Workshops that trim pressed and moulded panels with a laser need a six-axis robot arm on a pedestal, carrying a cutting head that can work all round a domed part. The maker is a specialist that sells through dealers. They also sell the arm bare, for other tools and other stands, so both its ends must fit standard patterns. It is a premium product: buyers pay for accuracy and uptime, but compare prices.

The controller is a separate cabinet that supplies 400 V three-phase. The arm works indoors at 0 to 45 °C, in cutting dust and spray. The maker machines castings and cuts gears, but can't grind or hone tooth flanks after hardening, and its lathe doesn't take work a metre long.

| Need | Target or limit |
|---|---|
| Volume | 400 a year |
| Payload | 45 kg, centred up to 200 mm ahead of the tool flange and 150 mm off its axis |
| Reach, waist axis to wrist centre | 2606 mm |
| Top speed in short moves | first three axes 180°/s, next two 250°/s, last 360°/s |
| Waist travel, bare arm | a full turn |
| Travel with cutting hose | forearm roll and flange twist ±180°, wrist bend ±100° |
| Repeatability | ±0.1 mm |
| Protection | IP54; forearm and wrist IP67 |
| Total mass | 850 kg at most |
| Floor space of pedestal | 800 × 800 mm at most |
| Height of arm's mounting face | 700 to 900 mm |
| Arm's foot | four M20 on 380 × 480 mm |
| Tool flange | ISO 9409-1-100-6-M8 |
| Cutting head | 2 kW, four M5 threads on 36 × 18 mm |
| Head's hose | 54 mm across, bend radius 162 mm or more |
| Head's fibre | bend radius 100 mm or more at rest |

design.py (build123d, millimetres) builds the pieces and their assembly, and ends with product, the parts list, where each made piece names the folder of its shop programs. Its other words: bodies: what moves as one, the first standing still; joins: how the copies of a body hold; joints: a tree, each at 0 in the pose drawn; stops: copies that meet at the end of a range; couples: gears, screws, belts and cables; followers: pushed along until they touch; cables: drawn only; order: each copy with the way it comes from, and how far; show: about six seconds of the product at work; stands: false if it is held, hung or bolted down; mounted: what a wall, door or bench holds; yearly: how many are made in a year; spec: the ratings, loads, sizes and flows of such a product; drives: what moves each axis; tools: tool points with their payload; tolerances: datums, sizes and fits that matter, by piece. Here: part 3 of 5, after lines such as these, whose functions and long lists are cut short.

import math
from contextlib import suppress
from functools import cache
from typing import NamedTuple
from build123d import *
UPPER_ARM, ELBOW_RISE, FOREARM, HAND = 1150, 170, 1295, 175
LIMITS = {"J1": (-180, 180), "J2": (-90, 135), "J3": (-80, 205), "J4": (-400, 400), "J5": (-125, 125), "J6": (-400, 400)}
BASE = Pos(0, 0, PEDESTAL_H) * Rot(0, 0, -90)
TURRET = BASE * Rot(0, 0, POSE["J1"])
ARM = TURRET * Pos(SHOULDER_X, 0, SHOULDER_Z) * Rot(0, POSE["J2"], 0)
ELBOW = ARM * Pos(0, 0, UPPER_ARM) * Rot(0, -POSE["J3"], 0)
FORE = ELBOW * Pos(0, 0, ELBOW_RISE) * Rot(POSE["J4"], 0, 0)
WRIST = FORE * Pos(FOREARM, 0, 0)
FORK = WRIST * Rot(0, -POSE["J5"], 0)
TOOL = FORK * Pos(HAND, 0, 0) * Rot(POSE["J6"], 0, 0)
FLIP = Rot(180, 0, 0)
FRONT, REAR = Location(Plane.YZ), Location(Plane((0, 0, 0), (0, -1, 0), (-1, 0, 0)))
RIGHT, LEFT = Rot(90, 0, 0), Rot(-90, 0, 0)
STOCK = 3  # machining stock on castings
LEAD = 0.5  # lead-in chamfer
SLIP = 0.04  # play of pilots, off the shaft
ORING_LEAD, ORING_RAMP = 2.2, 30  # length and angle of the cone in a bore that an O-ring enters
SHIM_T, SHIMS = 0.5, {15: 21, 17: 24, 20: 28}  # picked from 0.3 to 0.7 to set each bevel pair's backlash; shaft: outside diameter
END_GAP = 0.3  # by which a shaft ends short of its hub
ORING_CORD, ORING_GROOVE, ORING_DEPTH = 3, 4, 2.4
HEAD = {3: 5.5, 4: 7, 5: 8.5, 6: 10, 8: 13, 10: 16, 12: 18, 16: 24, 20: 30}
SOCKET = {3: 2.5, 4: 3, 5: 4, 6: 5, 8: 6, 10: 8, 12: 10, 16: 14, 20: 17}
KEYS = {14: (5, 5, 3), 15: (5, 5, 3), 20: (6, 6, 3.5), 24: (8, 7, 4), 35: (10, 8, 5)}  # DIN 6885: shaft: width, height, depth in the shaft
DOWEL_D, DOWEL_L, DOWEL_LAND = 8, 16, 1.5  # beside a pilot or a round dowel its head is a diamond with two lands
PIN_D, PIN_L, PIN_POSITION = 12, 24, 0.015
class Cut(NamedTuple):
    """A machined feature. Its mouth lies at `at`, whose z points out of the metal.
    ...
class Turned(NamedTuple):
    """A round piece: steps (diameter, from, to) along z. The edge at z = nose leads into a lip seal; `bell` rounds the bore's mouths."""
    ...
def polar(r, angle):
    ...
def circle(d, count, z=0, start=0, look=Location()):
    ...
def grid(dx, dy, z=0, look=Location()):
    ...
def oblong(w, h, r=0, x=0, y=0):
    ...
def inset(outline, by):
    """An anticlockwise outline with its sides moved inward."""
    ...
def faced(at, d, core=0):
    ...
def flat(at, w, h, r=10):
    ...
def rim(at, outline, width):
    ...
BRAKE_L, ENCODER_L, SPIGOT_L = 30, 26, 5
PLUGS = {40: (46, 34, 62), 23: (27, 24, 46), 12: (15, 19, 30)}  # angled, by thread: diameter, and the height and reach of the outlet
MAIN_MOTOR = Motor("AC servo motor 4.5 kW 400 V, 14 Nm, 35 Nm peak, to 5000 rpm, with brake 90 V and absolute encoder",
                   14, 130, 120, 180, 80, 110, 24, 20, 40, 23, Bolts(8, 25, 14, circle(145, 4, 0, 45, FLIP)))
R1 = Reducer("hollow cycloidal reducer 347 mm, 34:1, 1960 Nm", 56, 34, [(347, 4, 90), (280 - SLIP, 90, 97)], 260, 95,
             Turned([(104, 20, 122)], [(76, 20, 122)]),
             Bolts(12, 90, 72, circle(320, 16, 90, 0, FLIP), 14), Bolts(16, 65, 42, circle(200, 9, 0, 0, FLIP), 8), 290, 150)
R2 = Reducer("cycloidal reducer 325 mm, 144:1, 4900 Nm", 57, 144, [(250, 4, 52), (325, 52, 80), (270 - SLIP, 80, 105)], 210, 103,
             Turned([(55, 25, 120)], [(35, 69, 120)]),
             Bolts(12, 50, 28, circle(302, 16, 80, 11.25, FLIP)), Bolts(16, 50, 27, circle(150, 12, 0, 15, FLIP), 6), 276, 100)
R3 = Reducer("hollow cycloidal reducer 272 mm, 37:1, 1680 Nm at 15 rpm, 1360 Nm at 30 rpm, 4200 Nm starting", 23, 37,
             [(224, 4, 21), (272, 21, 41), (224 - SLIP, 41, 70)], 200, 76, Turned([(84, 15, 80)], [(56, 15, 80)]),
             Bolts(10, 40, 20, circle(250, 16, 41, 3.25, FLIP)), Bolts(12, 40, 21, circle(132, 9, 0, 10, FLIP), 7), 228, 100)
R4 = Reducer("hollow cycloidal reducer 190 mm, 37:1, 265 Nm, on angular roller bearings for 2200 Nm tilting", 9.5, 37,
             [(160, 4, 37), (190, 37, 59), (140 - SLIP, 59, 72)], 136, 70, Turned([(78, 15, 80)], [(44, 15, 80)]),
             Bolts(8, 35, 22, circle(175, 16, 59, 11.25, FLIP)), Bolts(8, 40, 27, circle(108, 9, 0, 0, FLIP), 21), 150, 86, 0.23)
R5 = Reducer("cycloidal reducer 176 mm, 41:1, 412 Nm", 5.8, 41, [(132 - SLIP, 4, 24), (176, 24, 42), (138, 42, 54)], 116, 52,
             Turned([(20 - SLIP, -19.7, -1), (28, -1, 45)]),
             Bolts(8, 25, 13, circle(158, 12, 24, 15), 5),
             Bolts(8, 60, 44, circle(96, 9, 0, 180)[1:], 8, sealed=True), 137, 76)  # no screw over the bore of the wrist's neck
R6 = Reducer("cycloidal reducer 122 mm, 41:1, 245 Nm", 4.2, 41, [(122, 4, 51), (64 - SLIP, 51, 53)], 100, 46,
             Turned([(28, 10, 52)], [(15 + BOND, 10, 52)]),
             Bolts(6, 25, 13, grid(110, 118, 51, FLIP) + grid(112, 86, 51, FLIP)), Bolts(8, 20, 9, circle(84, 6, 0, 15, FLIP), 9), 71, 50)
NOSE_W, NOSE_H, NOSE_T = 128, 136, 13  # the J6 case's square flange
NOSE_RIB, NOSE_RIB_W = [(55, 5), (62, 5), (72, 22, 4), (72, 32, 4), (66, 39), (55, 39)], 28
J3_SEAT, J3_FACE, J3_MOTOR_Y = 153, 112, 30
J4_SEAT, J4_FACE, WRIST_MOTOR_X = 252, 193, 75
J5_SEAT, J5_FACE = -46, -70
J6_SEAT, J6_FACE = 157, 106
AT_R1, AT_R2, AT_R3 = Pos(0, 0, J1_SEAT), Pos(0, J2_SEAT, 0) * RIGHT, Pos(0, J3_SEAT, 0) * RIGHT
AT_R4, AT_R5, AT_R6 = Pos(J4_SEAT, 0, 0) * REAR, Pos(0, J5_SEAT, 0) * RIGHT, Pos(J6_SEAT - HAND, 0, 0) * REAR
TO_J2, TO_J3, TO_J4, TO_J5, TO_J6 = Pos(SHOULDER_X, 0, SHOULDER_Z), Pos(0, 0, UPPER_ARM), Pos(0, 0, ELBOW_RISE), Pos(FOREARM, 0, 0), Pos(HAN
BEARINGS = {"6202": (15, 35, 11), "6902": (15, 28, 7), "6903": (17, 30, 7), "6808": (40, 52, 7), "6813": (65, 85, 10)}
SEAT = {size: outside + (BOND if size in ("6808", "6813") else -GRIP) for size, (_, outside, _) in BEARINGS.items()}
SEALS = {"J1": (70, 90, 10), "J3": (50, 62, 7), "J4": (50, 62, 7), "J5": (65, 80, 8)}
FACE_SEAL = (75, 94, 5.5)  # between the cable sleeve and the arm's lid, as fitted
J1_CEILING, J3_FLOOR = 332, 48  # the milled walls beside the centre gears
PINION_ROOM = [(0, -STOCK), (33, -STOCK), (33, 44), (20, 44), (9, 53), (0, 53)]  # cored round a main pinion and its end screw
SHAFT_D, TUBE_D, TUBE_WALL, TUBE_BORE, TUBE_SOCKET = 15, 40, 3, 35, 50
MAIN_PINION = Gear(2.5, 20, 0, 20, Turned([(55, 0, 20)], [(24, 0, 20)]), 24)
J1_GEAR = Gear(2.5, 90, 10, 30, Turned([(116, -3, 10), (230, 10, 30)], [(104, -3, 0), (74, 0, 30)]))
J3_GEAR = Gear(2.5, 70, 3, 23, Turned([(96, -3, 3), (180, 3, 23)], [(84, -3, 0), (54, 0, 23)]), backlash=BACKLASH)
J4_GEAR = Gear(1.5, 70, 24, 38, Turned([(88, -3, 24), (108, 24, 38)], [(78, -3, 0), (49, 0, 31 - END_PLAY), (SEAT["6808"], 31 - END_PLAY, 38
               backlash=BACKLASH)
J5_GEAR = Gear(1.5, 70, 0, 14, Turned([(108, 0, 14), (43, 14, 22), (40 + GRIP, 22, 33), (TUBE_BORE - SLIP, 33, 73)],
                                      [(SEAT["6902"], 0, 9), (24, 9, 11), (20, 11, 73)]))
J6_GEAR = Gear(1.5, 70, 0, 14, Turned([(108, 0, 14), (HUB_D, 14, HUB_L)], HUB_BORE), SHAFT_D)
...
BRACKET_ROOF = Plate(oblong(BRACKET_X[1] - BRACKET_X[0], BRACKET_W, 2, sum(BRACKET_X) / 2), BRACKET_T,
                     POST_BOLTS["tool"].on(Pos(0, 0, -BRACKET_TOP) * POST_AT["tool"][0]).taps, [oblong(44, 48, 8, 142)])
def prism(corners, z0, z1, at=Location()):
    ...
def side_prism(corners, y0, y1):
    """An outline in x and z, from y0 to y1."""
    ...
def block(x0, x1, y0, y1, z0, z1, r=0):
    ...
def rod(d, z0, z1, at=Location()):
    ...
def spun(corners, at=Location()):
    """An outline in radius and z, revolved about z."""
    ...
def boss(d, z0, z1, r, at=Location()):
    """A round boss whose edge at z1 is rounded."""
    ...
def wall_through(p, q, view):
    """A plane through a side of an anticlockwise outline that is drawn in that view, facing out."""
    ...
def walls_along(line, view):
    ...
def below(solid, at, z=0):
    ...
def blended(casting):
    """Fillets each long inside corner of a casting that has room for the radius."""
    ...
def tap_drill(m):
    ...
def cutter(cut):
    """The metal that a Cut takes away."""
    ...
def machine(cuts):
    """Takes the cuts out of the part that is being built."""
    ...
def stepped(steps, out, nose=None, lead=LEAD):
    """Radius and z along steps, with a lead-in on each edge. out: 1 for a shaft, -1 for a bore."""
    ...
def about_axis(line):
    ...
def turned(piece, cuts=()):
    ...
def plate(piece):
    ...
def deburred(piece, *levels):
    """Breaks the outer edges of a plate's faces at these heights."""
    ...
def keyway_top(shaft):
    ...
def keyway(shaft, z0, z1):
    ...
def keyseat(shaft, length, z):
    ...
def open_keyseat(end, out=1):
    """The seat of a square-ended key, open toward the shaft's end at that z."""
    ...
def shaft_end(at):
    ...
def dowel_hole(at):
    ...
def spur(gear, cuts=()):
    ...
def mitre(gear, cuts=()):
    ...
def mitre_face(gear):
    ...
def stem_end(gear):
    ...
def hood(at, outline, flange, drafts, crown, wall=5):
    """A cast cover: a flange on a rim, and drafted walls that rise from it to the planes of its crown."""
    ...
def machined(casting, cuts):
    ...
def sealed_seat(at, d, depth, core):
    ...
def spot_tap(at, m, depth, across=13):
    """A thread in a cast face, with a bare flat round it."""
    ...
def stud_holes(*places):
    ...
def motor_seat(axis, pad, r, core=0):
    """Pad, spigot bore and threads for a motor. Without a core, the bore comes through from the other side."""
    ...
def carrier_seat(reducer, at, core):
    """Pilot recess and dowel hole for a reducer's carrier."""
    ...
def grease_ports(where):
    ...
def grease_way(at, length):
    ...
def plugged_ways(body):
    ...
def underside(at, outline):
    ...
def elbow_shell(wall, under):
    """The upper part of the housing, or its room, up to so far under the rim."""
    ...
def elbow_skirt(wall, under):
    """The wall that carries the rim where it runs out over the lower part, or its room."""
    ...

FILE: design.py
def elbow_box(wall, y0, y1):
    """The lower part round the J3 motor, or its room."""
    return side_prism(inset(ELBOW_BOX, wall), y0, y1).split(wall_through((-141, 109), (-217, 44), Location()).offset(-wall), keep=Keep.BOTTOM)


@cache
def elbow_housing_casting():
    nose, motor_wall = TO_J4 * FRONT, WRIST_MOTOR_X - STOCK
    lobes = [Pos(-WRIST_MOTOR_X, 0, 0) * MOTOR_SEATS[axis] for axis in ("J4", "J5", "J6")]
    behind = block(-300, motor_wall, -300, 300, -200, 400)
    with BuildPart() as part:
        add([elbow_shell(0, 1), elbow_skirt(0, 2), elbow_box(0, ELBOW_LID_Y - STOCK, ELBOW_LEFT - 2),
             block(60, ELBOW_FRONT, -202, ELBOW_LEFT - 4, -63, 50, 5), block(50, ELBOW_FRONT - 3, ELBOW_RIGHT + 1, 100, 30, 70)])
        add(prism(ELBOW_RIM, -1, STOCK, ELBOW_RIM_AT) - prism(inset(ELBOW_RIM, ELBOW_RIM_W), -1, STOCK, ELBOW_RIM_AT))
        # the reducers' rings, the drum round the J3 gear with its grease inlet, and the bulges over the pinions
        add([boss(J3_RING, -J3_FACE - STOCK, -66, 6, RIGHT), boss(J4_RING, 100, J4_FACE + STOCK, 2, nose)])
        add([boss(J3_DRUM, -90, 10 - J3_FLOOR, 8, RIGHT), boss(20, -12, 0, 2, GREASE_WAYS["elbow"][0][0])])
        add([boss(78, 100, 168, 9, at) for at in lobes])
        # the dry room of the four motors
        add((elbow_shell(ELBOW_WALL, ELBOW_LIP) & behind) - block(-300, 200, J3_MOTOR_Y - STOCK, 200, -200, 140), mode=Mode.SUBTRACT)
        add([elbow_box(ELBOW_WALL, ELBOW_LID_Y - STOCK, J3_MOTOR_Y - STOCK),
             block(50, ELBOW_FRONT - 12, -193, J3_MOTOR_Y - STOCK - 1, -54, 41, 4)], mode=Mode.SUBTRACT)
        add([block(0, 44, ELBOW_RIGHT + ELBOW_WALL, J3_MOTOR_Y - STOCK, 40, 70), elbow_skirt(ELBOW_WALL, ELBOW_LIP)], mode=Mode.SUBTRACT)
        add(prism(ELBOW_RIM, -ELBOW_LIP, -1, ELBOW_RIM_AT))
        add(prism(inset(ELBOW_RIM, ELBOW_RIM_W), -ELBOW_LIP - 1, STOCK, ELBOW_RIM_AT) & behind, mode=Mode.SUBTRACT)
        # the pads of the J3 and J4 motors, the equipment pads and the bosses of the lid's screws
        add(prism(oblong(134, 134, 27), -STOCK, 1.5, MOTOR_SEATS["J3"]), mode=Mode.SUBTRACT)
        add([prism(oblong(122, 122, 22), -STOCK, 2, MOTOR_SEATS["J3"]), prism(oblong(90, 90, 10), motor_wall, 92, lobes[0])])
        add([below(side_prism(oblong(118, 36, 8, 65, ELBOW_RISE + side * ELBOW_PAD_PITCH / 2), ELBOW_PAD_Y - STOCK, -129), ELBOW_RIM_AT,
                   -2) for side in (1, -1)])
        add([rod(15, -22, STOCK, ELBOW_LID_AT * spot) for spot in ELBOW_LID_BOLTS.spots])
        # the two gear rooms
        add(elbow_shell(ELBOW_WALL + 3, 20) & block(93, ELBOW_FRONT, -122, 76, 70, 300), mode=Mode.SUBTRACT)
        add([spun([(0, 82), (18, 82), (18, 90), (60, 90), (60, 100), (86, 100), (86, 164, 8), (67, 172), (67, 200), (0, 200)], nose),
             *(boss(54, 60, 160, 5, at) for at in lobes)], mode=Mode.SUBTRACT)
        add(below(elbow_box(ELBOW_WALL + 2, J3_FLOOR + STOCK, J3_FLOOR + 30), ELBOW_RIM_AT, -28) & block(-300, -20, 0, 200, -200, 200),
            mode=Mode.SUBTRACT)
        add([boss(J3_ROOM, -120, -J3_FLOOR - STOCK, 3, RIGHT), boss(J3_PILOT - 2 * STOCK, -120, -75, 3, RIGHT),
             rod(54, J3_MOTOR_Y - 12, 70, LEFT), spun(PINION_ROOM, MOTOR_SEATS["J3"])], mode=Mode.SUBTRACT)
    return blended(part.part)


def elbow_housing_cuts():
    side, nose = Pos(0, J3_FACE, 0) * LEFT, TO_J4 * Pos(J4_FACE, 0, 0) * FRONT
    floor, core = Pos(0, J3_FLOOR, 0) * LEFT, J3_PILOT - 2 * STOCK
    cuts = [faced(side, J3_RING + 8, core), Cut("seat", side, J3_PILOT, 31, core), *R3.case_bolts.on(AT_R3).taps, faced(floor, 186, 54),
            Cut("seat", floor, SEALS["J3"][1], 9, 54)]
    cuts += motor_seat("J3", 124, 22, 66) + [rim(ELBOW_LID_AT, ELBOW_BOX, 18), *ELBOW_LID_BOLTS.on(ELBOW_LID_AT).taps]
    cuts += [flat(Pos(65, ELBOW_PAD_Y, ELBOW_RISE) * RIGHT, 124, 122)]
    cuts += [cut for x in (0, ELBOW_PAD_PITCH) for cut in POST_BOLTS["elbow"].on(Pos(x, 0, 0) * POST_AT["elbow"][0]).taps]
    cuts += [faced(nose, 208, 134), Cut("seat", nose, 140, 15, 134), *R4.case_bolts.on(TO_J4 * AT_R4).taps,
             *[Cut("tap", spot, 8, 15) for spot in BLANKING_BOLTS.spots], Cut("tap", TOOL_SOCKET_AT, 20, 18), Cut("tap", AIR_OUT_AT, 8, 16)]
    cuts += [cut for axis in ("J4", "J5", "J6") for cut in motor_seat(axis, 91, 11, 54)] + BROW_TAPS
    # flats join the J5 motor's pad to those of its neighbours, so that no fin stands between them
    cuts += [flat(Pos((MOTOR_SEATS["J5"].position + MOTOR_SEATS[axis].position) / 2) * REAR, *size, 11)
             for axis, size in (("J4", (44, 84)), ("J6", (84, 44)))]
    return cuts + grease_ports("elbow") + stud_holes(END_CLAMP_AT) + [rim(ELBOW_RIM_AT, ELBOW_RIM, ELBOW_RIM_W), *ELBOW_COVER_BOLTS.taps]


def elbow_housing_pilots():
    return [grease_way(at, 20)[0] for at in CLAMP_HOLE_PLUGS["elbow"]]


def make_elbow_housing():
    return machined(elbow_housing_casting(), elbow_housing_cuts() + plugged_ways("elbow"))


@cache
def elbow_cover_casting():
    return hood(ELBOW_COVER_AT, ELBOW_RIM, ELBOW_RIM_W - 3, [2.5] * len(ELBOW_RIM), walls_along(ELBOW_COVER_SIDE, RIGHT))


def elbow_cover_cuts():
    return [underside(ELBOW_COVER_AT, ELBOW_RIM), *ELBOW_COVER_BOLTS.holes_from_joint]


def make_elbow_cover():
    return machined(elbow_cover_casting(), elbow_cover_cuts())


def make_elbow_lid():
    return deburred(ELBOW_LID, 0, ELBOW_LID.t)


def make_elbow_gasket():
    return plate(ELBOW_GASKET)


def make_elbow_lid_gasket():
    return plate(ELBOW_LID_GASKET)


# ================================================================ forearm and wrist
def forearm_adapter_cuts():
    at = FRONT.inverse() * AT_R4
    return [*R4.carrier_bolts.on(at).holes, *ROOT_BOLTS.taps, dowel_hole(ROOT_DOWEL), dowel_hole(at * R4.dowel), J4_SUMP]


def forearm_adapter_port():
    at, length = GREASE_WAYS["forearm"][0]
    return grease_way(FRONT.inverse() * at, length)


def make_forearm_adapter():
    return turned(ADAPTER, forearm_adapter_cuts() + forearm_adapter_port())

@cache
def forearm_casting():
    r, tip, root = FOREARM_D / 2, FOREARM + TIP_X, ROOT_X + ROOT_T + BACK_STOCK
    with BuildPart() as part:
        add(spun([(0, ROOT_X - STOCK), (ROOT_D / 2, ROOT_X - STOCK), (ROOT_D / 2, root, 2), (r, root, 3), (r, tip - TIP_T - 4),
                  (TIP_D / 2, tip - TIP_T + 1), (TIP_D / 2, tip + STOCK), (0, tip + STOCK)], FRONT))
        # four scallops make room for the wrist's screws
        add([side_prism(SCALLOP, -60, 60).moved(TO_J5 * Rot(angle, 0, 0)) for angle in range(45, 360, 90)], mode=Mode.SUBTRACT)
        add(spun([(0, ROOT_X - STOCK), (ROOT_BORE / 2, ROOT_X - STOCK), (ROOT_BORE / 2, root + 8, 20), (r - FOREARM_WALL, root + 30, 20),
                  (r - FOREARM_WALL, tip - 132, 20), (39, tip - 85, 20), (39, tip - 30, 5), (30, tip - 22), (30, tip + STOCK),
                  (0, tip + STOCK)], FRONT), mode=Mode.SUBTRACT)
        add([prism(oblong(30, 56, 14, x), 46, FOREARM_PAD_Z + STOCK) for x in FOREARM_PADS])
    return blended(part.part)


def forearm_cuts():
    root, tip = Pos(ROOT_X, 0, 0) * REAR, Pos(FOREARM + TIP_X, 0, 0) * FRONT
    cuts = [faced(root, ROOT_D + 8, ROOT_BORE), *sealed_seat(root, 128, 11, ROOT_BORE), dowel_hole(FRONT * ROOT_DOWEL * FLIP)]
    cuts += [faced(tip, TIP_D + 8, 60), *sealed_seat(tip, 90, 8, 60), *QUILL_BOLTS.on(TO_J5 * REAR).taps, dowel_hole(TO_J5 * TIP_DOWEL * FLIP)]
    cuts += ROOT_BOLTS.on(FRONT).holes_from_joint + TIP_BOLTS.on(TO_J5).holes_from_joint
    cuts += [Cut("back", root * Pos(0, 0, -ROOT_T), ROOT_COLLAR, BACK_CUT)]
    cuts += [Cut("back", tip * Rot(0, 0, angle) * Pos(SCALLOP_FLOOR + 10.3, 0, -TIP_T), 0, BACK_CUT, size=(20, 100)) for angle in range(45, 360, 90)]
    for x, at in zip(FOREARM_PADS, POST_AT["forearm"]):
        cuts += [flat(Pos(x, 0, FOREARM_PAD_Z), 38, 66), *POST_BOLTS["forearm"].on(at).taps]
    return cuts


def make_forearm():
    return machined(forearm_casting(), forearm_cuts())


def root_washer_blank():
    with BuildSketch() as half:
        Circle(ROOT_WASHER[1] / 2)
        Circle(ROOT_WASHER[0] / 2, mode=Mode.SUBTRACT)
        split(bisect_by=Plane.ZX.offset(0.5))
    return half.face()


def root_washer_cuts():
    return [hole for hole in ROOT_BOLTS.on(Pos(0, 0, -ROOT_X - ROOT_T)).holes if hole.at.position.Y > 0]


def make_root_washer():
    with BuildPart() as part:
        extrude(root_washer_blank(), ROOT_WASHER[2], dir=(0, 0, 1))
        machine(root_washer_cuts())
    return part.part


@cache
def wrist_body_casting():
    with BuildPart() as part:
        add(boss(TIP_D, TIP_X - STOCK, NECK_X, 2, FRONT))
        add(prism(oblong(NECK_W, NECK_H, 26), NECK_X - 1, -10, FRONT))
        add(spun([(0, BARREL[0][1] - STOCK), (BARREL[0][0], BARREL[0][1] - STOCK), (*BARREL[1], 4), (*BARREL[2], 10),
                  (BARREL[3][0], BARREL_END + STOCK), (0, BARREL_END + STOCK)], LEFT))
        # ribs between the groups of screws
        add([side_prism([(NECK_X - 1, 30), (NECK_X + 34, 30), (NECK_X - 1, 60)], -7, 7).moved(Rot(angle, 0, 0)) for angle in range(0, 360, 90)])
        add(rod(60, TIP_X - STOCK, -14, FRONT), mode=Mode.SUBTRACT)
        add([rod(62, -60, 34, LEFT), rod(39, 30, 60, LEFT)], mode=Mode.SUBTRACT)
    return blended(part.part)


def wrist_body_cuts():
    back, left = Pos(TIP_X, 0, 0) * REAR, Pos(0, BARREL_END, 0) * LEFT
    # the neck is bored past the bevel pinion, and the barrel past the bevel wheel
    cuts = [faced(back, TIP_D + 8, 60), Cut("seat", back, 66, 133, 60), Cut("ramp", back, 66, ORING_LEAD),
            *[Cut("tap", spot, 6, 18.5) for spot in TIP_BOLTS.spots], dowel_hole(TIP_DOWEL)]
    cuts += [faced(AT_R5 * Pos(0, 0, 3), 132, 62), *carrier_seat(R5, AT_R5, 62), Cut("round", AT_R5, 68, 27, 62),
             *R5.carrier_bolts.on(AT_R5).taps]
    return cuts + [faced(left, 94, 39), Cut("seat", Pos(0, 32, 0) * RIGHT, 45, 16, 39), Cut("ramp", left, 45, ORING_LEAD),
                   *[Cut("tap", LEFT * spot, 4, 13) for spot in TRUNNION_BOLTS.spots]]


def wrist_body_port():
    at, length = GREASE_WAYS["forearm"][1]
    return grease_way(TO_J5.inverse() * at, length)


def make_wrist_body():
    return machined(wrist_body_casting(), wrist_body_cuts() + wrist_body_port())


@cache
def wrist_fork_casting():
    front, half = J6_FACE + STOCK, FORK_H / 2
    swing, room = 180 - LIMITS["J5"][1], 2.5
    with BuildPart() as part:
        add(prism(oblong(NOSE_W + 2, FORK_H, 8, -1), 30, front, FRONT))
        # room for the barrel, and for the neck at both ends of its swing
        add(spun([(0, FORK_GAP[0]), (BARREL[0][0] + room, FORK_GAP[0]), *((r + room, y + 1) for r, y in BARREL[1:3]),
                  (BARREL[3][0] + room, FORK_GAP[1]), (0, FORK_GAP[1])], LEFT), mode=Mode.SUBTRACT)
        add([block(-100, 200, *FORK_GAP, *sorted((-side * (NECK_H / 2 + room), side * 100))).moved(Rot(0, -side * swing, 0))
             for side in (1, -1)], mode=Mode.SUBTRACT)
        # the ring that carries the J5 reducer, the other cheek and its gear case
        add([rod(FORK_RING, J5_FACE - STOCK, FORK_GAP[0], LEFT),
             side_prism([polar(FORK_RING / 2, -70), (80, -half, 30), (front, -half), (front, half), (80, half, 30),
                         polar(FORK_RING / 2, 70)], J5_FACE + 1, FORK_GAP[0])])
        add([rod(112, FORK_GAP[1], 66, LEFT), side_prism([polar(56, -112), (31, -half), (31, half), polar(56, 112)], FORK_GAP[1], 64)])
        add(prism(gear_case(), 65, GEAR_LID_Y + STOCK, LEFT))
        add(below(prism(gear_case(), 64, 66, LEFT), FRONT, front))
        add(block(86, 103, 50, 61, -half - 7, 5 - half, 2))  # the lug of the J6 zero mark
        add([rod(95, GEAR_FLOOR + STOCK, 110, LEFT), rod(71, GEAR_FLOOR + STOCK, 110, LEFT * Pos(LAY_X, 0)), rod(72, 40, 80, LEFT),
             rod(126, -80, FORK_GAP[0], LEFT)], mode=Mode.SUBTRACT)
        add([rod(LAY_BORE - 2 * STOCK, -14, 80, LEFT * Pos(LAY_X, 0)), rod(41, LAY_X + 3, front, FRONT)], mode=Mode.SUBTRACT)
    return blended(part.part)


def wrist_fork_cuts():
    ring, floor, front = Pos(0, J5_FACE, 0) * RIGHT, Pos(0, GEAR_FLOOR, 0) * LEFT, Pos(J6_FACE, 0, 0) * FRONT
    deep, lay_core = GEAR_LID_Y - GEAR_FLOOR, LAY_BORE - 2 * STOCK
    cuts = [faced(ring, FORK_RING + 8, 126), Cut("seat", ring, 132, 20.5, 126), *R5.case_bolts.on(AT_R5).taps]
    cuts += [Cut("drill", spot, tap_drill(R5.case_bolts.m), FORK_GAP[0] - J5_FACE + 1) for spot in FORK_CLAMP_HOLES]
    cuts += [flat(GEAR_LID_AT * Pos(34, 0), 200, 132), Cut("round", GEAR_LID_AT, 101, deep, 72),
             Cut("round", GEAR_LID_AT * Pos(LAY_X, 0), 77, deep, lay_core), *GEAR_LID_BOLTS.on(GEAR_LID_AT).taps]
    cuts += [Cut("seat", floor, SEAT["6813"], 10, 72), Cut("seat", floor * Pos(0, 0, -10), SEALS["J5"][1], 10, 72),
             Cut("round", floor * Pos(LAY_X, 0), 69, 3, lay_core), Cut("seat", floor * Pos(LAY_X, 0, -3), LAY_BORE, 61, lay_core),
             *LAY_BOLTS.on(LEFT * Pos(LAY_X, 0)).taps]
    cuts += grease_ports("fork") + [Cut("drill", GREASE_PORTS["fork"][0], tap_drill(10), 50)]
    cuts += [cut for at in GEAR_ROOM_PORTS for cut in spot_tap(at, 6, 12)]
    return cuts + [flat(front * Pos(-7.5, 0), 144, 164, 5), Cut("seat", front, 64, 2.5, 41),
                   Cut("round", front * Pos(0, 0, -2.5), 47, 18, 41), *R6.case_bolts.on(TO_J6 * AT_R6).taps]


def make_wrist_fork():
    return machined(wrist_fork_casting(), wrist_fork_cuts())


def make_gear_lid():
    return plate(GEAR_LID)


def make_gear_lid_gasket():
    return plate(GEAR_LID_GASKET)


def make_j5_cap_gasket():
    return plate(J5_CAP_GASKET)


def j5_cap_cuts():
    return J5_CAP_BOLTS.holes + [Cut("tap", Pos(0, 0, J5_CAP.outside[-1][2]), 6, 9)]


def make_j5_cap():
    return turned(J5_CAP, j5_cap_cuts())


def make_pinion_cartridge():
    return turned(QUILL, QUILL_BOLTS.holes_from_joint)


def make_trunnion():
    return turned(TRUNNION, TRUNNION_BOLTS.holes)


def make_lay_sleeve():
    return turned(LAY_SLEEVE, LAY_BOLTS.holes)


def tool_flange_cuts():
    at = FRONT.inverse() * AT_R6
    return [*R6.carrier_bolts.on(at).holes, *FLANGE_BOLTS.taps, dowel_hole(FLANGE_DOWEL), dowel_hole(at * R6.dowel),
            Cut("tap", FRONT.inverse() * GREASE_WAYS["flange"][0][0], 10, GREASE_WAYS["flange"][0][1])]


def make_tool_flange():
    return turned(FLANGE, tool_flange_cuts())


# ================================================================ gears and shafts
def make_main_pinion():
    return spur(MAIN_PINION)


def make_j1_centre_gear():
    return spur(J1_GEAR, J1_GEAR_BOLTS.holes)


def make_j3_centre_gear():
    return spur(J3_GEAR, J3_GEAR_BOLTS.holes)


def make_j4_gear():
    return spur(J4_GEAR, J4_GEAR_BOLTS.holes)


def j5_gear_cuts():
    return [keyseat(TUBE_BORE, LARGE_KEY, J5_GEAR.blank.outside[-1][1] + TUBE_KEY)]


def make_j5_gear():
    return spur(J5_GEAR, j5_gear_cuts())


def make_j6_gear():
    return spur(J6_GEAR)


def make_j4_pinion():
    return spur(J4_PINION)


def make_wrist_pinion():
    return spur(WRIST_PINION)


def make_cross_gear():
    return spur(CROSS_GEAR, PULLER_HOLES)


def make_lay_gear():
    return spur(LAY_GEAR, PULLER_HOLES)


def bevel_pinion_cuts():
    return [keyseat(TUBE_BORE, LARGE_KEY, BEVEL_PINION.hub.outside[-1][1] + TUBE_KEY)]


def make_bevel_pinion():
    return mitre(BEVEL_PINION, bevel_pinion_cuts())


def make_bevel_wheel():
    return mitre(BEVEL_WHEEL)


def stem_cuts(gear):
    return [open_keyseat(stem_end(gear))] + [shaft_end(Pos(0, 0, stem_end(gear)))] * (gear is not MITRE_SHAFT)


def make_mitre_shaft():
    return mitre(MITRE_SHAFT, stem_cuts(MITRE_SHAFT))


def make_cross_shaft():
    return mitre(CROSS_SHAFT, stem_cuts(CROSS_SHAFT))


def make_mitre_gear():
    return mitre(MITRE, stem_cuts(MITRE))


def drive_tube_cuts():
    """An open slot at each end slides over a key."""
    reach = TUBE_KEY + LARGE_KEY / 2 + 1
    return [Cut("flat", Pos(TUBE_D / 2, 0, z) * Rot(0, 90, 0), KEYS[TUBE_BORE][0], 4, size=(2 * reach, KEYS[TUBE_BORE][0])) for z in TUBE_ENDS]


def make_drive_tube():
    return machined(rod(TUBE_D, *TUBE_ENDS) - about_axis(stepped(TUBE_BORES, -1)), drive_tube_cuts())


def make_seal_sleeve():
    """The hard track of the J4 lip seal, bonded on the drive tube."""
    return turned(SEAL_SLEEVE)


def drive_shaft_cuts():
    return [shaft_end(Pos(0, 0, SHAFT_ENDS[0]) * FLIP), open_keyseat(SHAFT_ENDS[0], -1), open_keyseat(SHAFT_ENDS[1])]


def make_drive_shaft():
    return machined(turned(Turned([(SHAFT_D, *SHAFT_ENDS)])) + rod(*SHAFT_BODY), drive_shaft_cuts())


def make_shaft_coupling():
    with BuildPart() as part:
        add(turned(COUPLING))
        add(keyway(SHAFT_D, *COUPLING_Z), mode=Mode.SUBTRACT)
    return part.part


def make_bearing_spacer():
    return turned(SPACER)


# ================================================================ tool and hose brackets
def tool_disc_cuts():
    return [*FLANGE_BOLTS.holes, *MOUNT_BOLTS.holes, dowel_hole(FLANGE_DOWEL * FLIP)]


def make_tool_disc():
    return turned(TOOL_DISC, tool_disc_cuts())


def tool_mount_cuts():
    air = [*spot_tap(MOUNT_AIR_AT, 8, 15, 18), Cut("drill", MOUNT_AIR_AT, tap_drill(8), 34)]
    return MOUNT_BOLTS.taps + BRACKET_BOLTS.on(Pos(0, 0, BRACKET_X[0])).taps + air


def make_tool_mount():
    return turned(TOOL_MOUNT, tool_mount_cuts())


def make_bracket_cheek():
    return plate(CHEEK)


def make_bracket_back():
    return plate(BRACKET_BACK)


def make_bracket_front():
    return plate(BRACKET_FRONT)


def make_bracket_roof():
    return plate(BRACKET_ROOF)


def make_hose_keeper():
    return plate(KEEPER)


def make_clamp_tongue():
    return plate(TONGUE)


def keeper_at(where):
    return Pos(0, 0, POSTS[where][0]) * REAR


def post_outline(where):
    """The upright of a hose post, across and up, from the end of its bend."""
    height, width, _ = POSTS[where]
    side = [(width / 2, POST_BEND + POST_T, 0), (width / 2, height - 55, 10), (POST_HEAD / 2, height - 34, 10),
            (POST_HEAD / 2, height + 2, 3), (HOSE_D / 2, height + 2, 1), (HOSE_D / 2, height - HOSE_D / 2, HOSE_D / 2)]
    return side + [(-x, y, r) for x, y, r in reversed(side)]


def hose_post(where):
    width, outer = POSTS[where][1], POST_BEND + POST_T
    with BuildPart() as part:
        add(side_prism([(-POST_FOOT, 0), (POST_T, 0, outer), (POST_T, outer), (0, outer), (0, POST_T, POST_BEND), (-POST_FOOT, POST_T)],
                       -width / 2, width / 2))
        add(prism(post_outline(where), 0, POST_T, FRONT))
        machine(POST_BOLTS[where].holes + POST_HOLES[where] + KEEPER_BOLTS.on(keeper_at(where)).taps)
    return part.part


def make_elbow_post():
    return hose_post("elbow")


def make_forearm_post():
    return hose_post("forearm")


def make_tool_post():
    return hose_post("tool")


# ================================================================ bought pieces
@cache
def make_cap_screw(m, length):
    with BuildPart() as part:
        add(spun([(0, -length), (m / 2 - 0.5, -length), (m / 2, 0.5 - length), (m / 2, 0), (HEAD[m] / 2, 0), (HEAD[m] / 2, 0.9 * m),
                  (HEAD[m] / 2 - 0.09 * m, m), (0, m)]))
        with BuildSketch(Plane.XY.offset(m)):
            RegularPolygon(SOCKET[m] / 2, 6, major_radius=False)
        extrude(amount=-0.55 * m, mode=Mode.SUBTRACT)
    return part.part


def hexagon(across, z0, z1):
    return prism([polar(across / math.sqrt(3), 60 * k) for k in range(6)], z0, z1)


def fused(solids, less=()):
    with BuildPart() as part:
        add(list(solids))
        if less:
            add(list(less), mode=Mode.SUBTRACT)
    return part.part


@cache
def make_ring(bore, outside, width):
    """A plain washer or spacer."""
    return fused([rod(outside, 0, width)], [rod(bore, 0, width)])


def make_base_bolt():
    return fused([hexagon(30, 0, 12.5), rod(20, -BASE_BOLTS.length, 0)])


def make_base_nut():
    return fused([hexagon(30, 0, 18)], [rod(20, 0, 18)])


def make_eye_bolt():
    return fused([spun([(0, -27), (7, -27), (8, -26), (8, 0), (17.5, 0), (17.5, 5), (4, 12), (0, 12)]),
                  Pos(0, 0, 30.5) * RIGHT * Solid.make_torus(24.5, 7)])


@cache
def make_dowel(d=DOWEL_D, length=DOWEL_L):
    return turned(Turned([(d, 0, length)]))


def make_round_pin(d=PIN_D, length=PIN_L, nose=PIN_NOSE, grip=PIN_GRIP):
    """Its shank is pressed into one piece, and its head slips into the other."""
    shank, head, end = (d + grip) / 2, (d - SLIP) / 2, length / 2
    return fused([about_axis([(shank - LEAD, -end), (shank, LEAD - end), (shank, 0), (head, 0), (head, end - nose[1]), (head - nose[0], end)])])


def make_diamond_pin(d=PIN_D, length=PIN_L, nose=PIN_NOSE, land=PIN_LAND, grip=PIN_GRIP):
    """Its head is relieved along x, toward the round pin or the pilot, and so takes 0.1 of error in their pitch."""
    heel = math.sqrt((d - SLIP) ** 2 - land ** 2) / 2 - 0.03
    relief = [(0.4 * d, 0), (land / 2, -heel), (land / 2, -d), (d, 0), (land / 2, d), (land / 2, heel)]
    return fused([make_round_pin(d, length, nose, grip)], [prism(relief, 0, length, Rot(0, 0, angle)) for angle in (0, 180)])


def make_diamond_dowel():
    """Its shank is m6, drawn at its nominal size."""
    return make_diamond_pin(DOWEL_D, DOWEL_L, (LEAD, 3 * LEAD), DOWEL_LAND, 0)


@cache
def make_shim(shaft, t=SHIM_T, keyed=False):
    return fused([rod(SHIMS[shaft], 0, t)], [rod(shaft + 0.1, 0, t), *([keyway(shaft, 0, t)] if keyed else [])])


@cache
def make_o_ring(bore, cord=ORING_CORD):
    return fused([Solid.make_torus((bore + cord) / 2, cord / 2)])


def make_flush_plug():
    return fused([spun([(0, -10), (4.4, -10), (5, -9.4), (5, 0), (0, 0)])], [hexagon(5, -4, 0)])


def make_pivot_screw():
    """ISO 7379, its shoulder f9."""
    steps = [(PIVOT_M, -PIVOT_SUNK - PIVOT_THREAD, -PIVOT_SUNK), (PIVOT_D - 0.06, -PIVOT_SUNK, PIVOT_L), (30, PIVOT_L, PIVOT_L + 14)]
    return fused([turned(Turned(steps))], [hexagon(10, PIVOT_L + 5, PIVOT_L + 14)])


@cache
def make_lining(kind):
    bore = CLAMPS[kind][0] - CLAMP_SQUEEZE
    return fused([rod(bore + 2 * LINING_T, -CLAMP_W / 2, CLAMP_W / 2)], [rod(bore, -CLAMP_W, CLAMP_W), block(0, bore, -0.1, 0.1, -CLAMP_W, CLAMP_W)])


def split_clamp(kind, middle, *foot):
    # the two halves and their screws are one piece
    r, half = (CLAMPS[kind][0] - CLAMP_SQUEEZE) / 2 + LINING_T, CLAMP_W / 2
    with BuildPart() as part:
        add([rod(2 * (r + CLAMP_T), -half, half, middle), middle * block(-r - 10, r + 10, -4, 3, -half, half), *foot, rod(6, -CLAMP_STUD, 0)])
        add([rod(2 * r, -half, half, middle), middle * block(-r - 10, r + 10, -1, 1, -half, half)], mode=Mode.SUBTRACT)
        add([middle * Pos(side * (r + 6), 3, 0) * LEFT * make_cap_screw(4, 10) for side in (1, -1)])
    return part.part


@cache
def make_clamp(kind):
    bundle, height = CLAMPS[kind]
    return split_clamp(kind, CLAMP_MIDDLE[kind], hexagon(10, 0, height - bundle / 2))


def make_end_clamp():
    return split_clamp("Harness", CLAMP_MIDDLE["End"], block(-4, 4, 0, END_CLAMP_R, 4, 16), hexagon(10, 0, 16))


def make_guide():
    middle = Pos(0, 0, GUIDE_H) * FRONT
    return fused([rod(GUIDE_BORE + 8, -CLAMP_W / 2, CLAMP_W / 2, middle), hexagon(10, 0, GUIDE_H - GUIDE_BORE / 2 - 1), rod(6, -CLAMP_STUD, 0)],
                 [rod(GUIDE_BORE, -CLAMP_W, CLAMP_W, middle)])


@cache
def make_key(shaft, length, round_ends=True):
    width, height, _ = KEYS[shaft]
    return fused([prism(oblong(length, width, width / 2 * round_ends), 0, height)])


def make_circlip(shaft):
    (groove, t), r = CIRCLIPS[shaft], shaft / 2
    return fused([rod(1.15 * shaft, 0, t), block(r - 1, r + 5, -7, 7, 0, t)],
                 [rod(groove, 0, t), block(0, shaft, -1.5, 1.5, 0, t), *(rod(2.5, 0, t, Pos(r + 2, y)) for y in (-4.2, 4.2))])


@cache
def make_bearing_outer(size):
    bore, outside, width = BEARINGS[size]
    race, land = (bore + 3 * outside) / 8 + 0.25, (bore + 3 * outside) / 8 - 0.35
    return fused([spun([(land, 0), (outside / 2, 0, 0.3), (outside / 2, width, 0.3), (land, width), (land, 0.75 * width),
                        (race, 0.65 * width), (race, 0.35 * width), (land, 0.25 * width)])])


@cache
def make_bearing_inner(size):
    """The inner ring, with the balls and their cage as one band."""
    bore, outside, width = BEARINGS[size]
    race, land = (bore + 3 * outside) / 8 + 0.23, (3 * bore + outside) / 8 + 0.35
    return fused([spun([(bore / 2, 0, 0.3), (land, 0), (land, 0.26 * width), (race - 0.6, 0.26 * width), (race, 0.36 * width),
                        (race, 0.64 * width), (race - 0.6, 0.74 * width), (land, 0.74 * width), (land, width), (bore / 2, width, 0.3)])])


def make_steady_ring():
    """Holds the bearing that steadies the long J6 shaft in the tube's raw bore; drawn free, 0.15 into each."""
    return make_ring(BEARINGS["6903"][1] - 0.3, TUBE_D - 2 * TUBE_WALL + 0.3, 11)


def make_lip_seal(where):
    shaft, outside, width = (size / share for size, share in zip(SEALS[where], (2, 2, 1)))
    return fused([spun([(shaft + 1, 0), (outside, 0), (outside, width), (outside - 1.5, width), (outside - 1.5, 2), (shaft + 2.5, 2),
                        (shaft + 2, width - 1), (shaft, width - 1), (shaft, width - 2.5)])])


def make_face_seal():
    """A ring on the sleeve whose lip sweeps the lid, on z = 0; its bore is drawn free, 2 under the sleeve."""
    shaft, outside, width = FACE_SEAL[0] / 2 - 1, FACE_SEAL[1] / 2, FACE_SEAL[2]
    return fused([spun([(shaft, 2), (shaft + 3, 2), (outside - 2, 0), (outside - 1, 0), (outside - 1, 1), (shaft + 4, 3.2), (outside, 3.2),
                        (outside, width), (shaft, width)])])


def motor_bore(motor):
    return round(0.55 * motor.body)


def socket_at(motor, which):
    """The power socket (0), on the brake's housing if it has room there, and the encoder's (1)."""
    if plug_size(motor, which) > BRAKE_L:
        return Pos(motor.body / 2 + 2, 0, 24 - motor.length) * Rot(0, 90, 0)
    return Pos(motor.cap / 2 + 2, 0, -motor.length - (BRAKE_L / 2, BRAKE_L + ENCODER_L / 2)[which]) * Rot(0, 90, 0)


def plug_size(motor, which):
    return (motor.plug, 12)[which]


def socket(motor, which):
    size, at = plug_size(motor, which), socket_at(motor, which)
    return [rod(PLUGS[size][0] + 1, -5.5, 0, at), rod(size, 0, 8, at)]

@cache
def make_stator(axis):
    motor = MOTORS[axis]
    reach = motor.bolts.spots[0].position.length
    half, corner = motor.body / 2, (reach - HEAD[motor.bolts.m] / 2 - 1.5) * math.sqrt(2) - motor.body / 2
    octagon = [(x * half, y * corner) for x, y in ((1, -1), (1, 1))] + [(corner, half), (-corner, half), (-half, corner), (-half, -corner),
                                                                        (-corner, -half), (corner, -half)]
    edge = {176: 20, 130: 27, 90: 11}[motor.flange]
    with BuildPart() as part:
        add([prism(oblong(motor.flange, motor.flange, edge), -motor.bolts.grip, 0), prism(octagon, -motor.length, -1),
             boss(motor.spigot - SLIP, 0, SPIGOT_L, LEAD)])
        add([rod(motor.cap, -motor.length - BRAKE_L, -motor.length), *socket(motor, 0)])
        add([rod(motor_bore(motor), 14 - motor.length, -24), rod(motor.shaft + 6.05, -motor.length, SPIGOT_L),
             rod(motor.cap - 8, -motor.length - BRAKE_L, -motor.length)], mode=Mode.SUBTRACT)
        machine(motor.bolts.holes)
    return part.part


def shaft_key(shaft, z0, z1):
    width = KEYS[shaft][0] - SLIP
    return block(0, keyway_top(shaft) - 0.3, -width / 2, width / 2, z0, z1)


@cache
def make_rotor(axis):
    motor = MOTORS[axis]
    end = motor.end - END_GAP
    steps = [(8, -motor.length - BRAKE_L - 10, 1 - motor.length - BRAKE_L),
             (motor.shaft + 6, 1 - motor.length - BRAKE_L, 14.1 - motor.length), (motor_bore(motor) - 1.5, 14.1 - motor.length, -24.1),
             (motor.shaft + 6, -24.1, motor.shoulder), (motor.shaft - SLIP, motor.shoulder, end)]
    return fused([turned(Turned(steps)), shaft_key(motor.shaft, motor.shoulder + 1, end - 1)], [cutter(shaft_end(Pos(0, 0, end)))])


@cache
def make_brake(axis):
    motor = MOTORS[axis]
    rear = 2 - motor.length - BRAKE_L
    return turned(Turned([(motor.cap - 14, rear, rear + 6), (motor.cap - 8.2, rear + 6, -motor.length)],
                         [(motor.shaft + 7, rear, -motor.length)]))


@cache
def make_encoder(axis):
    """The red cap, with a seat for the encoder's board across it."""
    motor = MOTORS[axis]
    front = -motor.length - BRAKE_L
    return fused([boss(motor.cap, front, front - ENCODER_L, 5), *socket(motor, 1)],
                 [rod(motor.cap - 8, front - 12, front), rod(motor.cap - 16, front - 14, front - 12)])


@cache
def make_plug(size):
    d, height, reach = PLUGS[size]
    return fused([boss(d, 0, height + d / 2 + 1, 1), boss(d - 1, 0, reach, 2, Pos(0, 0, height) * FRONT)], [rod(size, 0, 9)])


def reducer_stack(reducer):
    """Section of the main bearings, and the z between which the discs run."""
    return round(reducer.bearing_share * reducer.length), round(0.44 * reducer.length), round(0.76 * reducer.length)


def o_ring_groove(bore, at):
    middle = bore + ORING_CORD
    return rod(middle + ORING_GROOVE, 0, ORING_DEPTH, at) - rod(middle - ORING_GROOVE, 0, ORING_DEPTH, at)


def reducer_posts(reducer):
    across = 2 * reducer.dowel.position.length
    return reducer.carrier_bolts.spots if reducer is R5 else circle(across, 6, 0, 30), min(0.12 * reducer.carrier, reducer.carrier - across - 9)


def make_case(reducer):
    section, z0, z1 = reducer_stack(reducer)
    end = reducer.case[-1][2]
    bore = [(reducer.carrier + 0.1, 4, z0 + 0.03), (reducer.carrier - 2, z0 + 0.03, z1 - 0.03),
            (reducer.carrier + 0.1, z1 - 0.03, reducer.length + 0.5 if reducer is R6 else end)]
    with BuildPart() as part:
        add(about_axis(stepped(reducer.case, 1)))
        if reducer is R6:
            face = reducer.joint_face.position.Z
            add(prism(oblong(NOSE_W, NOSE_H, 9), face - NOSE_T, face))
            add([prism(NOSE_RIB, -NOSE_RIB_W / 2, NOSE_RIB_W / 2, Rot(0, 0, angle) * FRONT) for angle in (0, 180)])
        add([rod(d, a, b) for d, a, b in bore] + [rod(46, 0, end)], mode=Mode.SUBTRACT)
        add(o_ring_groove(reducer.case_ring, reducer.joint_face), mode=Mode.SUBTRACT)
        machine(reducer.case_bolts.holes + J5_CAP_BOLTS.taps * (reducer is R5))
    return part.part


def input_d(reducer):
    return max(d for d, _, _ in reducer.input.outside)


def make_carrier(reducer):
    section, z0, z1 = reducer_stack(reducer)
    spots, post = reducer_posts(reducer)
    seat = reducer.carrier - section
    with BuildPart() as part:
        add([about_axis(stepped([(reducer.carrier - SLIP, 0, z0 - section), (seat, z0 - section, z0)], 1)), rod(seat, z1, z1 + section),
             rod(reducer.carrier - SLIP, z1 + section, reducer.length)])
        add([rod(post, z0, z1, spot) for spot in spots])
        add([rod(input_d(reducer) + 0.1, 0, reducer.length), o_ring_groove(reducer.carrier_ring, Location())], mode=Mode.SUBTRACT)
        machine([*(reducer.carrier_bolts.holes if reducer is R5 else reducer.carrier_bolts.taps), dowel_hole(reducer.dowel * FLIP)])
    return part.part


def make_main_bearing(reducer):
    section = reducer_stack(reducer)[0]
    return make_ring(reducer.carrier - section, reducer.carrier + 0.04, section)


def make_cycloid_disc(reducer):
    # centred on the axis and without its lobes
    _, z0, z1 = reducer_stack(reducer)
    spots, post = reducer_posts(reducer)
    return fused([rod(reducer.carrier - 3, 0, (z1 - z0) / 2 - 1)],
                 [rod(input_d(reducer) + 6.2, 0, z1), *(rod(post + 2, 0, z1, spot) for spot in spots)])


def make_input(reducer):
    """The input shaft, with the eccentrics that run in the discs."""
    outside, (_, z0, z1) = reducer.input.outside, reducer_stack(reducer)
    shaft = [turned(reducer.input), Pos(0, 0, z0 + 0.05) * make_ring(input_d(reducer), input_d(reducer) + 6, z1 - z0 - 0.1)]
    if reducer in (R2, R6):
        bore, *span = reducer.input.inside[0]
        return fused(shaft, [keyway(round(bore), *span)])
    if reducer is R5:
        return fused([*shaft, shaft_key(20, outside[0][1] + 1, outside[0][2] - 1)], [cutter(shaft_end(Pos(0, 0, outside[0][1]) * FLIP))])
    return machined(fused(shaft), CENTRE_GEAR_BOLTS[reducer.name].on(sleeve_end(reducer)).taps)


CENTRE_GEAR_BOLTS = {R1.name: J1_GEAR_BOLTS, R3.name: J3_GEAR_BOLTS, R4.name: J4_GEAR_BOLTS}


def sleeve_end(reducer):
    return Pos(0, 0, reducer.input.outside[-1][2])


def make_buffer():
    return fused([boss(BUFFER_D, 0, BUFFER_H, 4), rod(10, -20, 0)])


def make_panel_socket(which):
    pitch = SOCKET_PITCHES[which]
    return machined(fused([prism(oblong(43, pitch + 10, 4), PANEL_T, PANEL_T + SOCKET_FLANGE_T), prism(oblong(34, pitch - 15, 3), -20, 32),
                           block(-21, 21, -8, 8, 16, 26, 2)], [prism(oblong(28, pitch - 21, 2), 18, 32)]), SOCKET_BOLTS[which].holes)


CELLS = grid(35, 35, -40)


def make_battery_box():
    return machined(fused([prism(oblong(100, 100, 6), PANEL_T, PANEL_T + 3), prism(oblong(76, 76, 12), -44, 22)],
                          [rod(34.4, 0, 63, at) for at in CELLS]), BATTERY_BOLTS.holes + BATTERY_LID_BOLTS.taps)


def make_battery_lid():
    return machined(prism(oblong(76, 76, 12), 22, 25), BATTERY_LID_BOLTS.holes)


def make_cell():
    return fused([boss(33.5, 0, 60, 1), rod(9, 60, 61.5)])


def make_standoff():
    return fused([hexagon(5.5, 0, 10), rod(3, 10, 15)], [rod(3, 0, 7)])


def make_air_fitting():
    return fused([hexagon(14, 0, 7), boss(13, 7, 22, 1), rod(8, -12, 0),
                  spun([(0, -21), (1.9, -21), (2.5, -17), (2.1, -17), (2.1, -12), (0, -12)])], [rod(3, -21, 22), rod(6.1, 8, 22)])


def make_fitting_nut():
    return fused([hexagon(13, 0, 6.8)], [rod(8, 0, 6.8)])


def make_earth_terminal():
    palm = [(-5, -5, 5), (5, -5, 0), (10, -2.5, 0), (10, 2.5, 0), (5, 5, 0), (-5, 5, 5)]
    return fused([prism(palm, 0, LUG_T), rod(5.5, -0.5, 10, LUG_BARREL)], [rod(6.4, 0, LUG_T), rod(4, 2, 10, LUG_BARREL)])


def make_lock_washer():
    """As pressed flat; it stands twice as high when free."""
    return fused([make_ring(*LOCK_WASHER)], [Rot(30, 0, 0) * block(0, LOCK_WASHER[1], -0.2, 0.2, -5, 5)])


def make_tool_socket():
    return fused([rod(20, -14, 0), rod(38, 0, 4), rod(24, 4, 16)], [rod(12, -14, -4)])


def make_tool_plug():
    return fused([spun([(0, 4), (16, 4), (16, 30, 2), (12, 32), (11, 48), (6, 60), (0, 60)])], [rod(24, 4, 17)])


def make_hose_tie():
    _, half, y0, y1, _, _ = ARM_ROWS[3]
    middle, back = (y0 + y1) / 2, -half - HOSE_D - 3
    loop = [(half + 0.2, y0, 12), (half + 0.2, y1, 12), (-half, y1, 12), (back, middle + 40, 24), (back, middle - 40, 24), (-half, y0, 12)]
    return fused([prism(inset(loop, -1.5), 0, 7), block(half + 1, half + 8, 160, 170, -1, 8),
                  block(half + 3, half + 4.5, 161, 168, -55, 0)], [prism(loop, 0, 7)])


def make_hose_clamp():
    """The band as drawn tight round hose and tongue, with its worm's housing and screw."""
    r, worm = (HOSE_D - HOSE_SQUEEZE) / 2, Pos(HOSE_D / 2 + 4, 0, BAND_W / 2) * LEFT
    with BuildSketch() as held:
        Circle(r)
        corner = Vector(TONGUE_W / 2, HOSE_D / 2 + KEEPER_T)
        x, y = polar(r, math.degrees(math.atan2(corner.Y, corner.X) - math.acos(r / corner.length)))
        Polygon((x, y), (corner.X, corner.Y), (-corner.X, corner.Y), (-x, y), align=None)
    with BuildPart() as part:
        with BuildSketch():
            add(held.sketch)
            offset(amount=BAND_T)
        extrude(amount=BAND_W)
        add([rod(BAND_W + 1, -8, 8, worm), worm * hexagon(7, 8, 15)])
        extrude(held.sketch, BAND_W + 1, both=True, mode=Mode.SUBTRACT)
    return part.part


def make_head_body():
    """The cutting head, on its beam's axis."""
    low, top = HEAD_Z
    pad = BRACKET_X[1] - HEAD_X
    with BuildPart() as part:
        add([prism(oblong(HEAD_W, HEAD_W + 6, 3), low + 20, top), prism(oblong(HEAD_W - 3, HEAD_W + 3, 3), low + 17, low + 20),
             prism(oblong(HEAD_W, HEAD_W + 2, 3), low, low + 17)])
        add([block(pad, -20, -28, 28, HEAD_PAD_Z - 18, HEAD_PAD_Z + 18), rod(34, top, -66),
             spun([(0, -291), (9, -291), (10, -284), (8.5, -283), (15, low), (0, low)])])
        # water unions, the lens's two centring screws, and the screws of the housing and of its pad
        add([rod(9, top, top + 14, Pos(x, -23)) for x in (-18, 0)] + [rod(8, 20, 31, Pos(0, y, -132) * FRONT) for y in (-21, 21)])
        add([Pos(HEAD_W / 2 - 2, y, top - 12) * FRONT * make_cap_screw(3, 6) for y in (-8, 8)])
        add([Pos(x, y, z) * RIGHT * make_cap_screw(3, 6) for x, y, z in ((-19, -27, -130), *((pad + 5, -26, HEAD_PAD_Z + z) for z in (-14, 14)))])
        machine(HEAD_BOLTS.on(Pos(pad - BRACKET_T, 0, 0) * FRONT).taps)
    return part.part


def make_lens_drawer():
    return fused([block(HEAD_W / 2, HEAD_W / 2 + 3, -24, 24, -206, -160, 1), rod(30, HEAD_W / 2, HEAD_W / 2 + 5, Pos(0, 0, -183) * FRONT)])


def make_glass_drawer():
    """The front of the cover glass's drawer, with its knob."""
    return fused([block(HEAD_W / 2, HEAD_W / 2 + 3, -26, 26, -220, -208, 1), boss(9, HEAD_W / 2, HEAD_W / 2 + 10, 1, Pos(0, 0, -214) * FRONT)])


def make_collimator():
    return turned(Turned([(42, -66, -13)]))


def make_fibre_socket():
    return turned(Turned([(46, -13, 10), (34, 10, 18), (22, 18, 34), (17, 34, 104), (13, 104, 156)]))


def make_nozzle():
    return fused([spun([(0, NOZZLE_Z), (1.5, NOZZLE_Z), (5.5, -296), (5.5, -291), (0, -291)])], [rod(1.5, NOZZLE_Z, -291)])


def make_amplifier():
    return machined(fused([block(-29, 29, -25, 25, 0, 26, 2), boss(10, 24, 36, 1, Pos(14, 0, 14) * LEFT)]), AMPLIFIER_BOLTS.holes)


# ================================================================ where things stand
def spin(angle):
    return Rot(0, 0, angle)


def lift(z):
    return Pos(0, 0, z)


def way(place, direction=(0, 0, 1)):
    return (place * Pos(*direction)).position - place.position


def aimed(place, mate):
    """Turns a place about its z until its x points at the mate."""
    there = (place.inverse() * mate).position
    return place * spin(math.degrees(math.atan2(there.Y, there.X)))


def meshed(place, teeth, mate, mate_teeth):
    """Turns a gear about its axis until its teeth stand in the gaps of its mate."""
    crossed = abs(way(place).dot(way(mate))) < 0.5
    contact = place.position + way(place) + way(mate) if crossed else (place.position + mate.position) / 2
    here, there = (math.degrees(math.atan2(p.Y, p.X)) for p in ((frame.inverse() * Pos(contact)).position for frame in (place, mate)))
    same_way = math.copysign(1, way(place * spin(here), (0, 1, 0)).dot(way(mate * spin(there), (0, 1, 0))))
    return place * spin(here - same_way * there * mate_teeth / teeth + 180 / teeth)


FRAMES = {"base": BASE, "turret": TURRET, "upper arm": ARM, "elbow": ELBOW, "forearm": FORE, "fork": FORK, "flange": TOOL}
REDUCERS = {"J1": R1, "J2": R2, "J3": R3, "J4": R4, "J5": R5, "J6": R6}
CASE = {"J1": TURRET * AT_R1, "J2": TURRET * TO_J2 * AT_R2, "J3": ELBOW * AT_R3, "J4": ELBOW * TO_J4 * AT_R4, "J5": FORK * AT_R5,
        "J6": FORK * TO_J6 * AT_R6}
CARRIER = {"J1": BASE * AT_R1, "J2": ARM * AT_R2, "J3": ARM * TO_J3 * AT_R3, "J4": FORE * AT_R4, "J5": WRIST * AT_R5, "J6": TOOL * AT_R6}
CASE_BODY = {"J1": "turret", "J2": "turret", "J3": "elbow", "J4": "elbow", "J5": "fork", "J6": "fork"}
CARRIER_BODY = {"J1": "base", "J2": "upper arm", "J3": "upper arm", "J4": "forearm", "J5": "forearm", "J6": "flange"}
MOTOR_BODY = {axis: "turret" if axis in ("J1", "J2") else "elbow" for axis in MOTORS}
STATOR = {axis: (TURRET if MOTOR_BODY[axis] == "turret" else ELBOW) * seat for axis, seat in MOTOR_SEATS.items()}

SHAFTS, PINIONS = FORE * FRONT, WRIST * FRONT * FLIP
CROSS = meshed(WRIST * LEFT, MITRE.teeth, PINIONS, MITRE.teeth)
LAY_SEAT = FORK * LEFT * Pos(LAY_X, 0)
LAY = meshed(LAY_SEAT, LAY_GEAR.teeth, CROSS, CROSS_GEAR.teeth)
INPUT = {"J1": CASE["J1"], "J2": CASE["J2"] * spin(-90), "J3": CASE["J3"], "J4": CARRIER["J4"],
         "J5": meshed(WRIST * RIGHT, BEVEL_WHEEL.teeth, PINIONS, BEVEL_PINION.teeth) * lift(-J5_SEAT),
         "J6": meshed(FORK * Pos(LAY_X, 0, 0) * FRONT, MITRE.teeth, LAY, MITRE.teeth) * lift(J6_SEAT - LAY_X) * FLIP}
WHEEL = {**{axis: INPUT[axis] * sleeve_end(REDUCERS[axis]) for axis in ("J1", "J3", "J4")},
         **{axis: SHAFTS * lift(x) for axis, x in GEAR_PLANES.items()}}
STAGES = {"J1": (MAIN_PINION, J1_GEAR), "J3": (MAIN_PINION, J3_GEAR), "J4": (J4_PINION, J4_GEAR), "J5": (WRIST_PINION, J5_GEAR),
          "J6": (WRIST_PINION, J6_GEAR)}
ROTOR = {axis: meshed(at, STAGES[axis][0].teeth, WHEEL[axis], STAGES[axis][1].teeth) if axis in STAGES else at for axis, at in STATOR.items()}
PINION = {axis: ROTOR[axis] * lift(MOTORS[axis].shoulder) for axis in STAGES}
BEVEL_AT = INPUT["J5"] * lift(J5_SEAT)
MITRES = {"J6 shaft": PINIONS, "cross shaft": CROSS, "lay shaft": LAY, "J6 input": INPUT["J6"] * FLIP * lift(LAY_X - J6_SEAT)}

# An end washer and a screw hold each keyed gear on its shaft: the body that it turns with, and its face.
END_FACES = {"large": [*((f"{axis} rotor", ROTOR[axis] * lift(MAIN_MOTOR.end)) for axis in ("J1", "J3")),
                       ("J5 input", BEVEL_AT * lift(mitre_face(BEVEL_WHEEL)) * FLIP)],
             "small": [*((f"{axis} rotor", PINION[axis] * lift(STAGES[axis][0].z1)) for axis in ("J4", "J5", "J6")),
                       ("J6 input", MITRES["J6 input"] * lift(J6_STEM_END)), ("J6 shaft", WHEEL["J6"] * FLIP),
                       *((body, MITRES[body] * lift(CROSS_GEAR_Y + CROSS_GEAR.z1)) for body in ("cross shaft", "lay shaft"))]}
# Ball bearings: place, then the body and the piece that hold the outer ring, and those that hold the inner ring; a ring with no piece floats.
BALL_BEARINGS = {
    "6202": [*((CROSS * lift(y), "forearm", "Trunnion-1", "cross shaft", "Cross shaft-1") for y in CROSS_BEARINGS),
             *((LAY * lift(y), "fork", "Lay sleeve-1", "lay shaft", "Cross shaft-2") for y in CROSS_BEARINGS)],
    "6902": [(SHAFTS * lift(SHAFT_BEARING_X), "J5 shaft", "J5 gear-1", "J6 shaft", "Drive shaft-1"),
             (PINIONS * lift(STEM_BEARINGS[1]), "J5 shaft", "Bevel pinion-1", "J6 shaft", "Mitre shaft-1")],
    "6903": [(SHAFTS * lift(STEADY_X), "J5 shaft", "Steady ring-1", "J6 shaft", "Drive shaft-1"),
             (PINIONS * lift(STEM_BEARINGS[0]), "J5 shaft", "Bevel pinion-1", "J6 shaft", "Mitre shaft-1")],
    "6808": [(WHEEL["J5"] * lift(22), "J4 input", None, "J5 shaft", "J5 gear-1"),
             *((PINIONS * lift(z), "forearm", "Pinion cartridge-1", "J5 shaft", "Bevel pinion-1") for z in QUILL_BEARINGS)],
    "6813": [(FORK * LEFT * lift(GEAR_FLOOR - 10), "fork", "Wrist fork-1", "forearm", "Trunnion-1")],
}
# Only one ring of each is pressed, so that the balls keep their play. The other is bonded, or clamped by a gear's end screw.
RING_JOINS = {"6202": ("press", None), "6902": ("press", "glue"), "6903": ("press", "glue"), "6808": ("glue", "press"), "6813": ("glue", "press")}
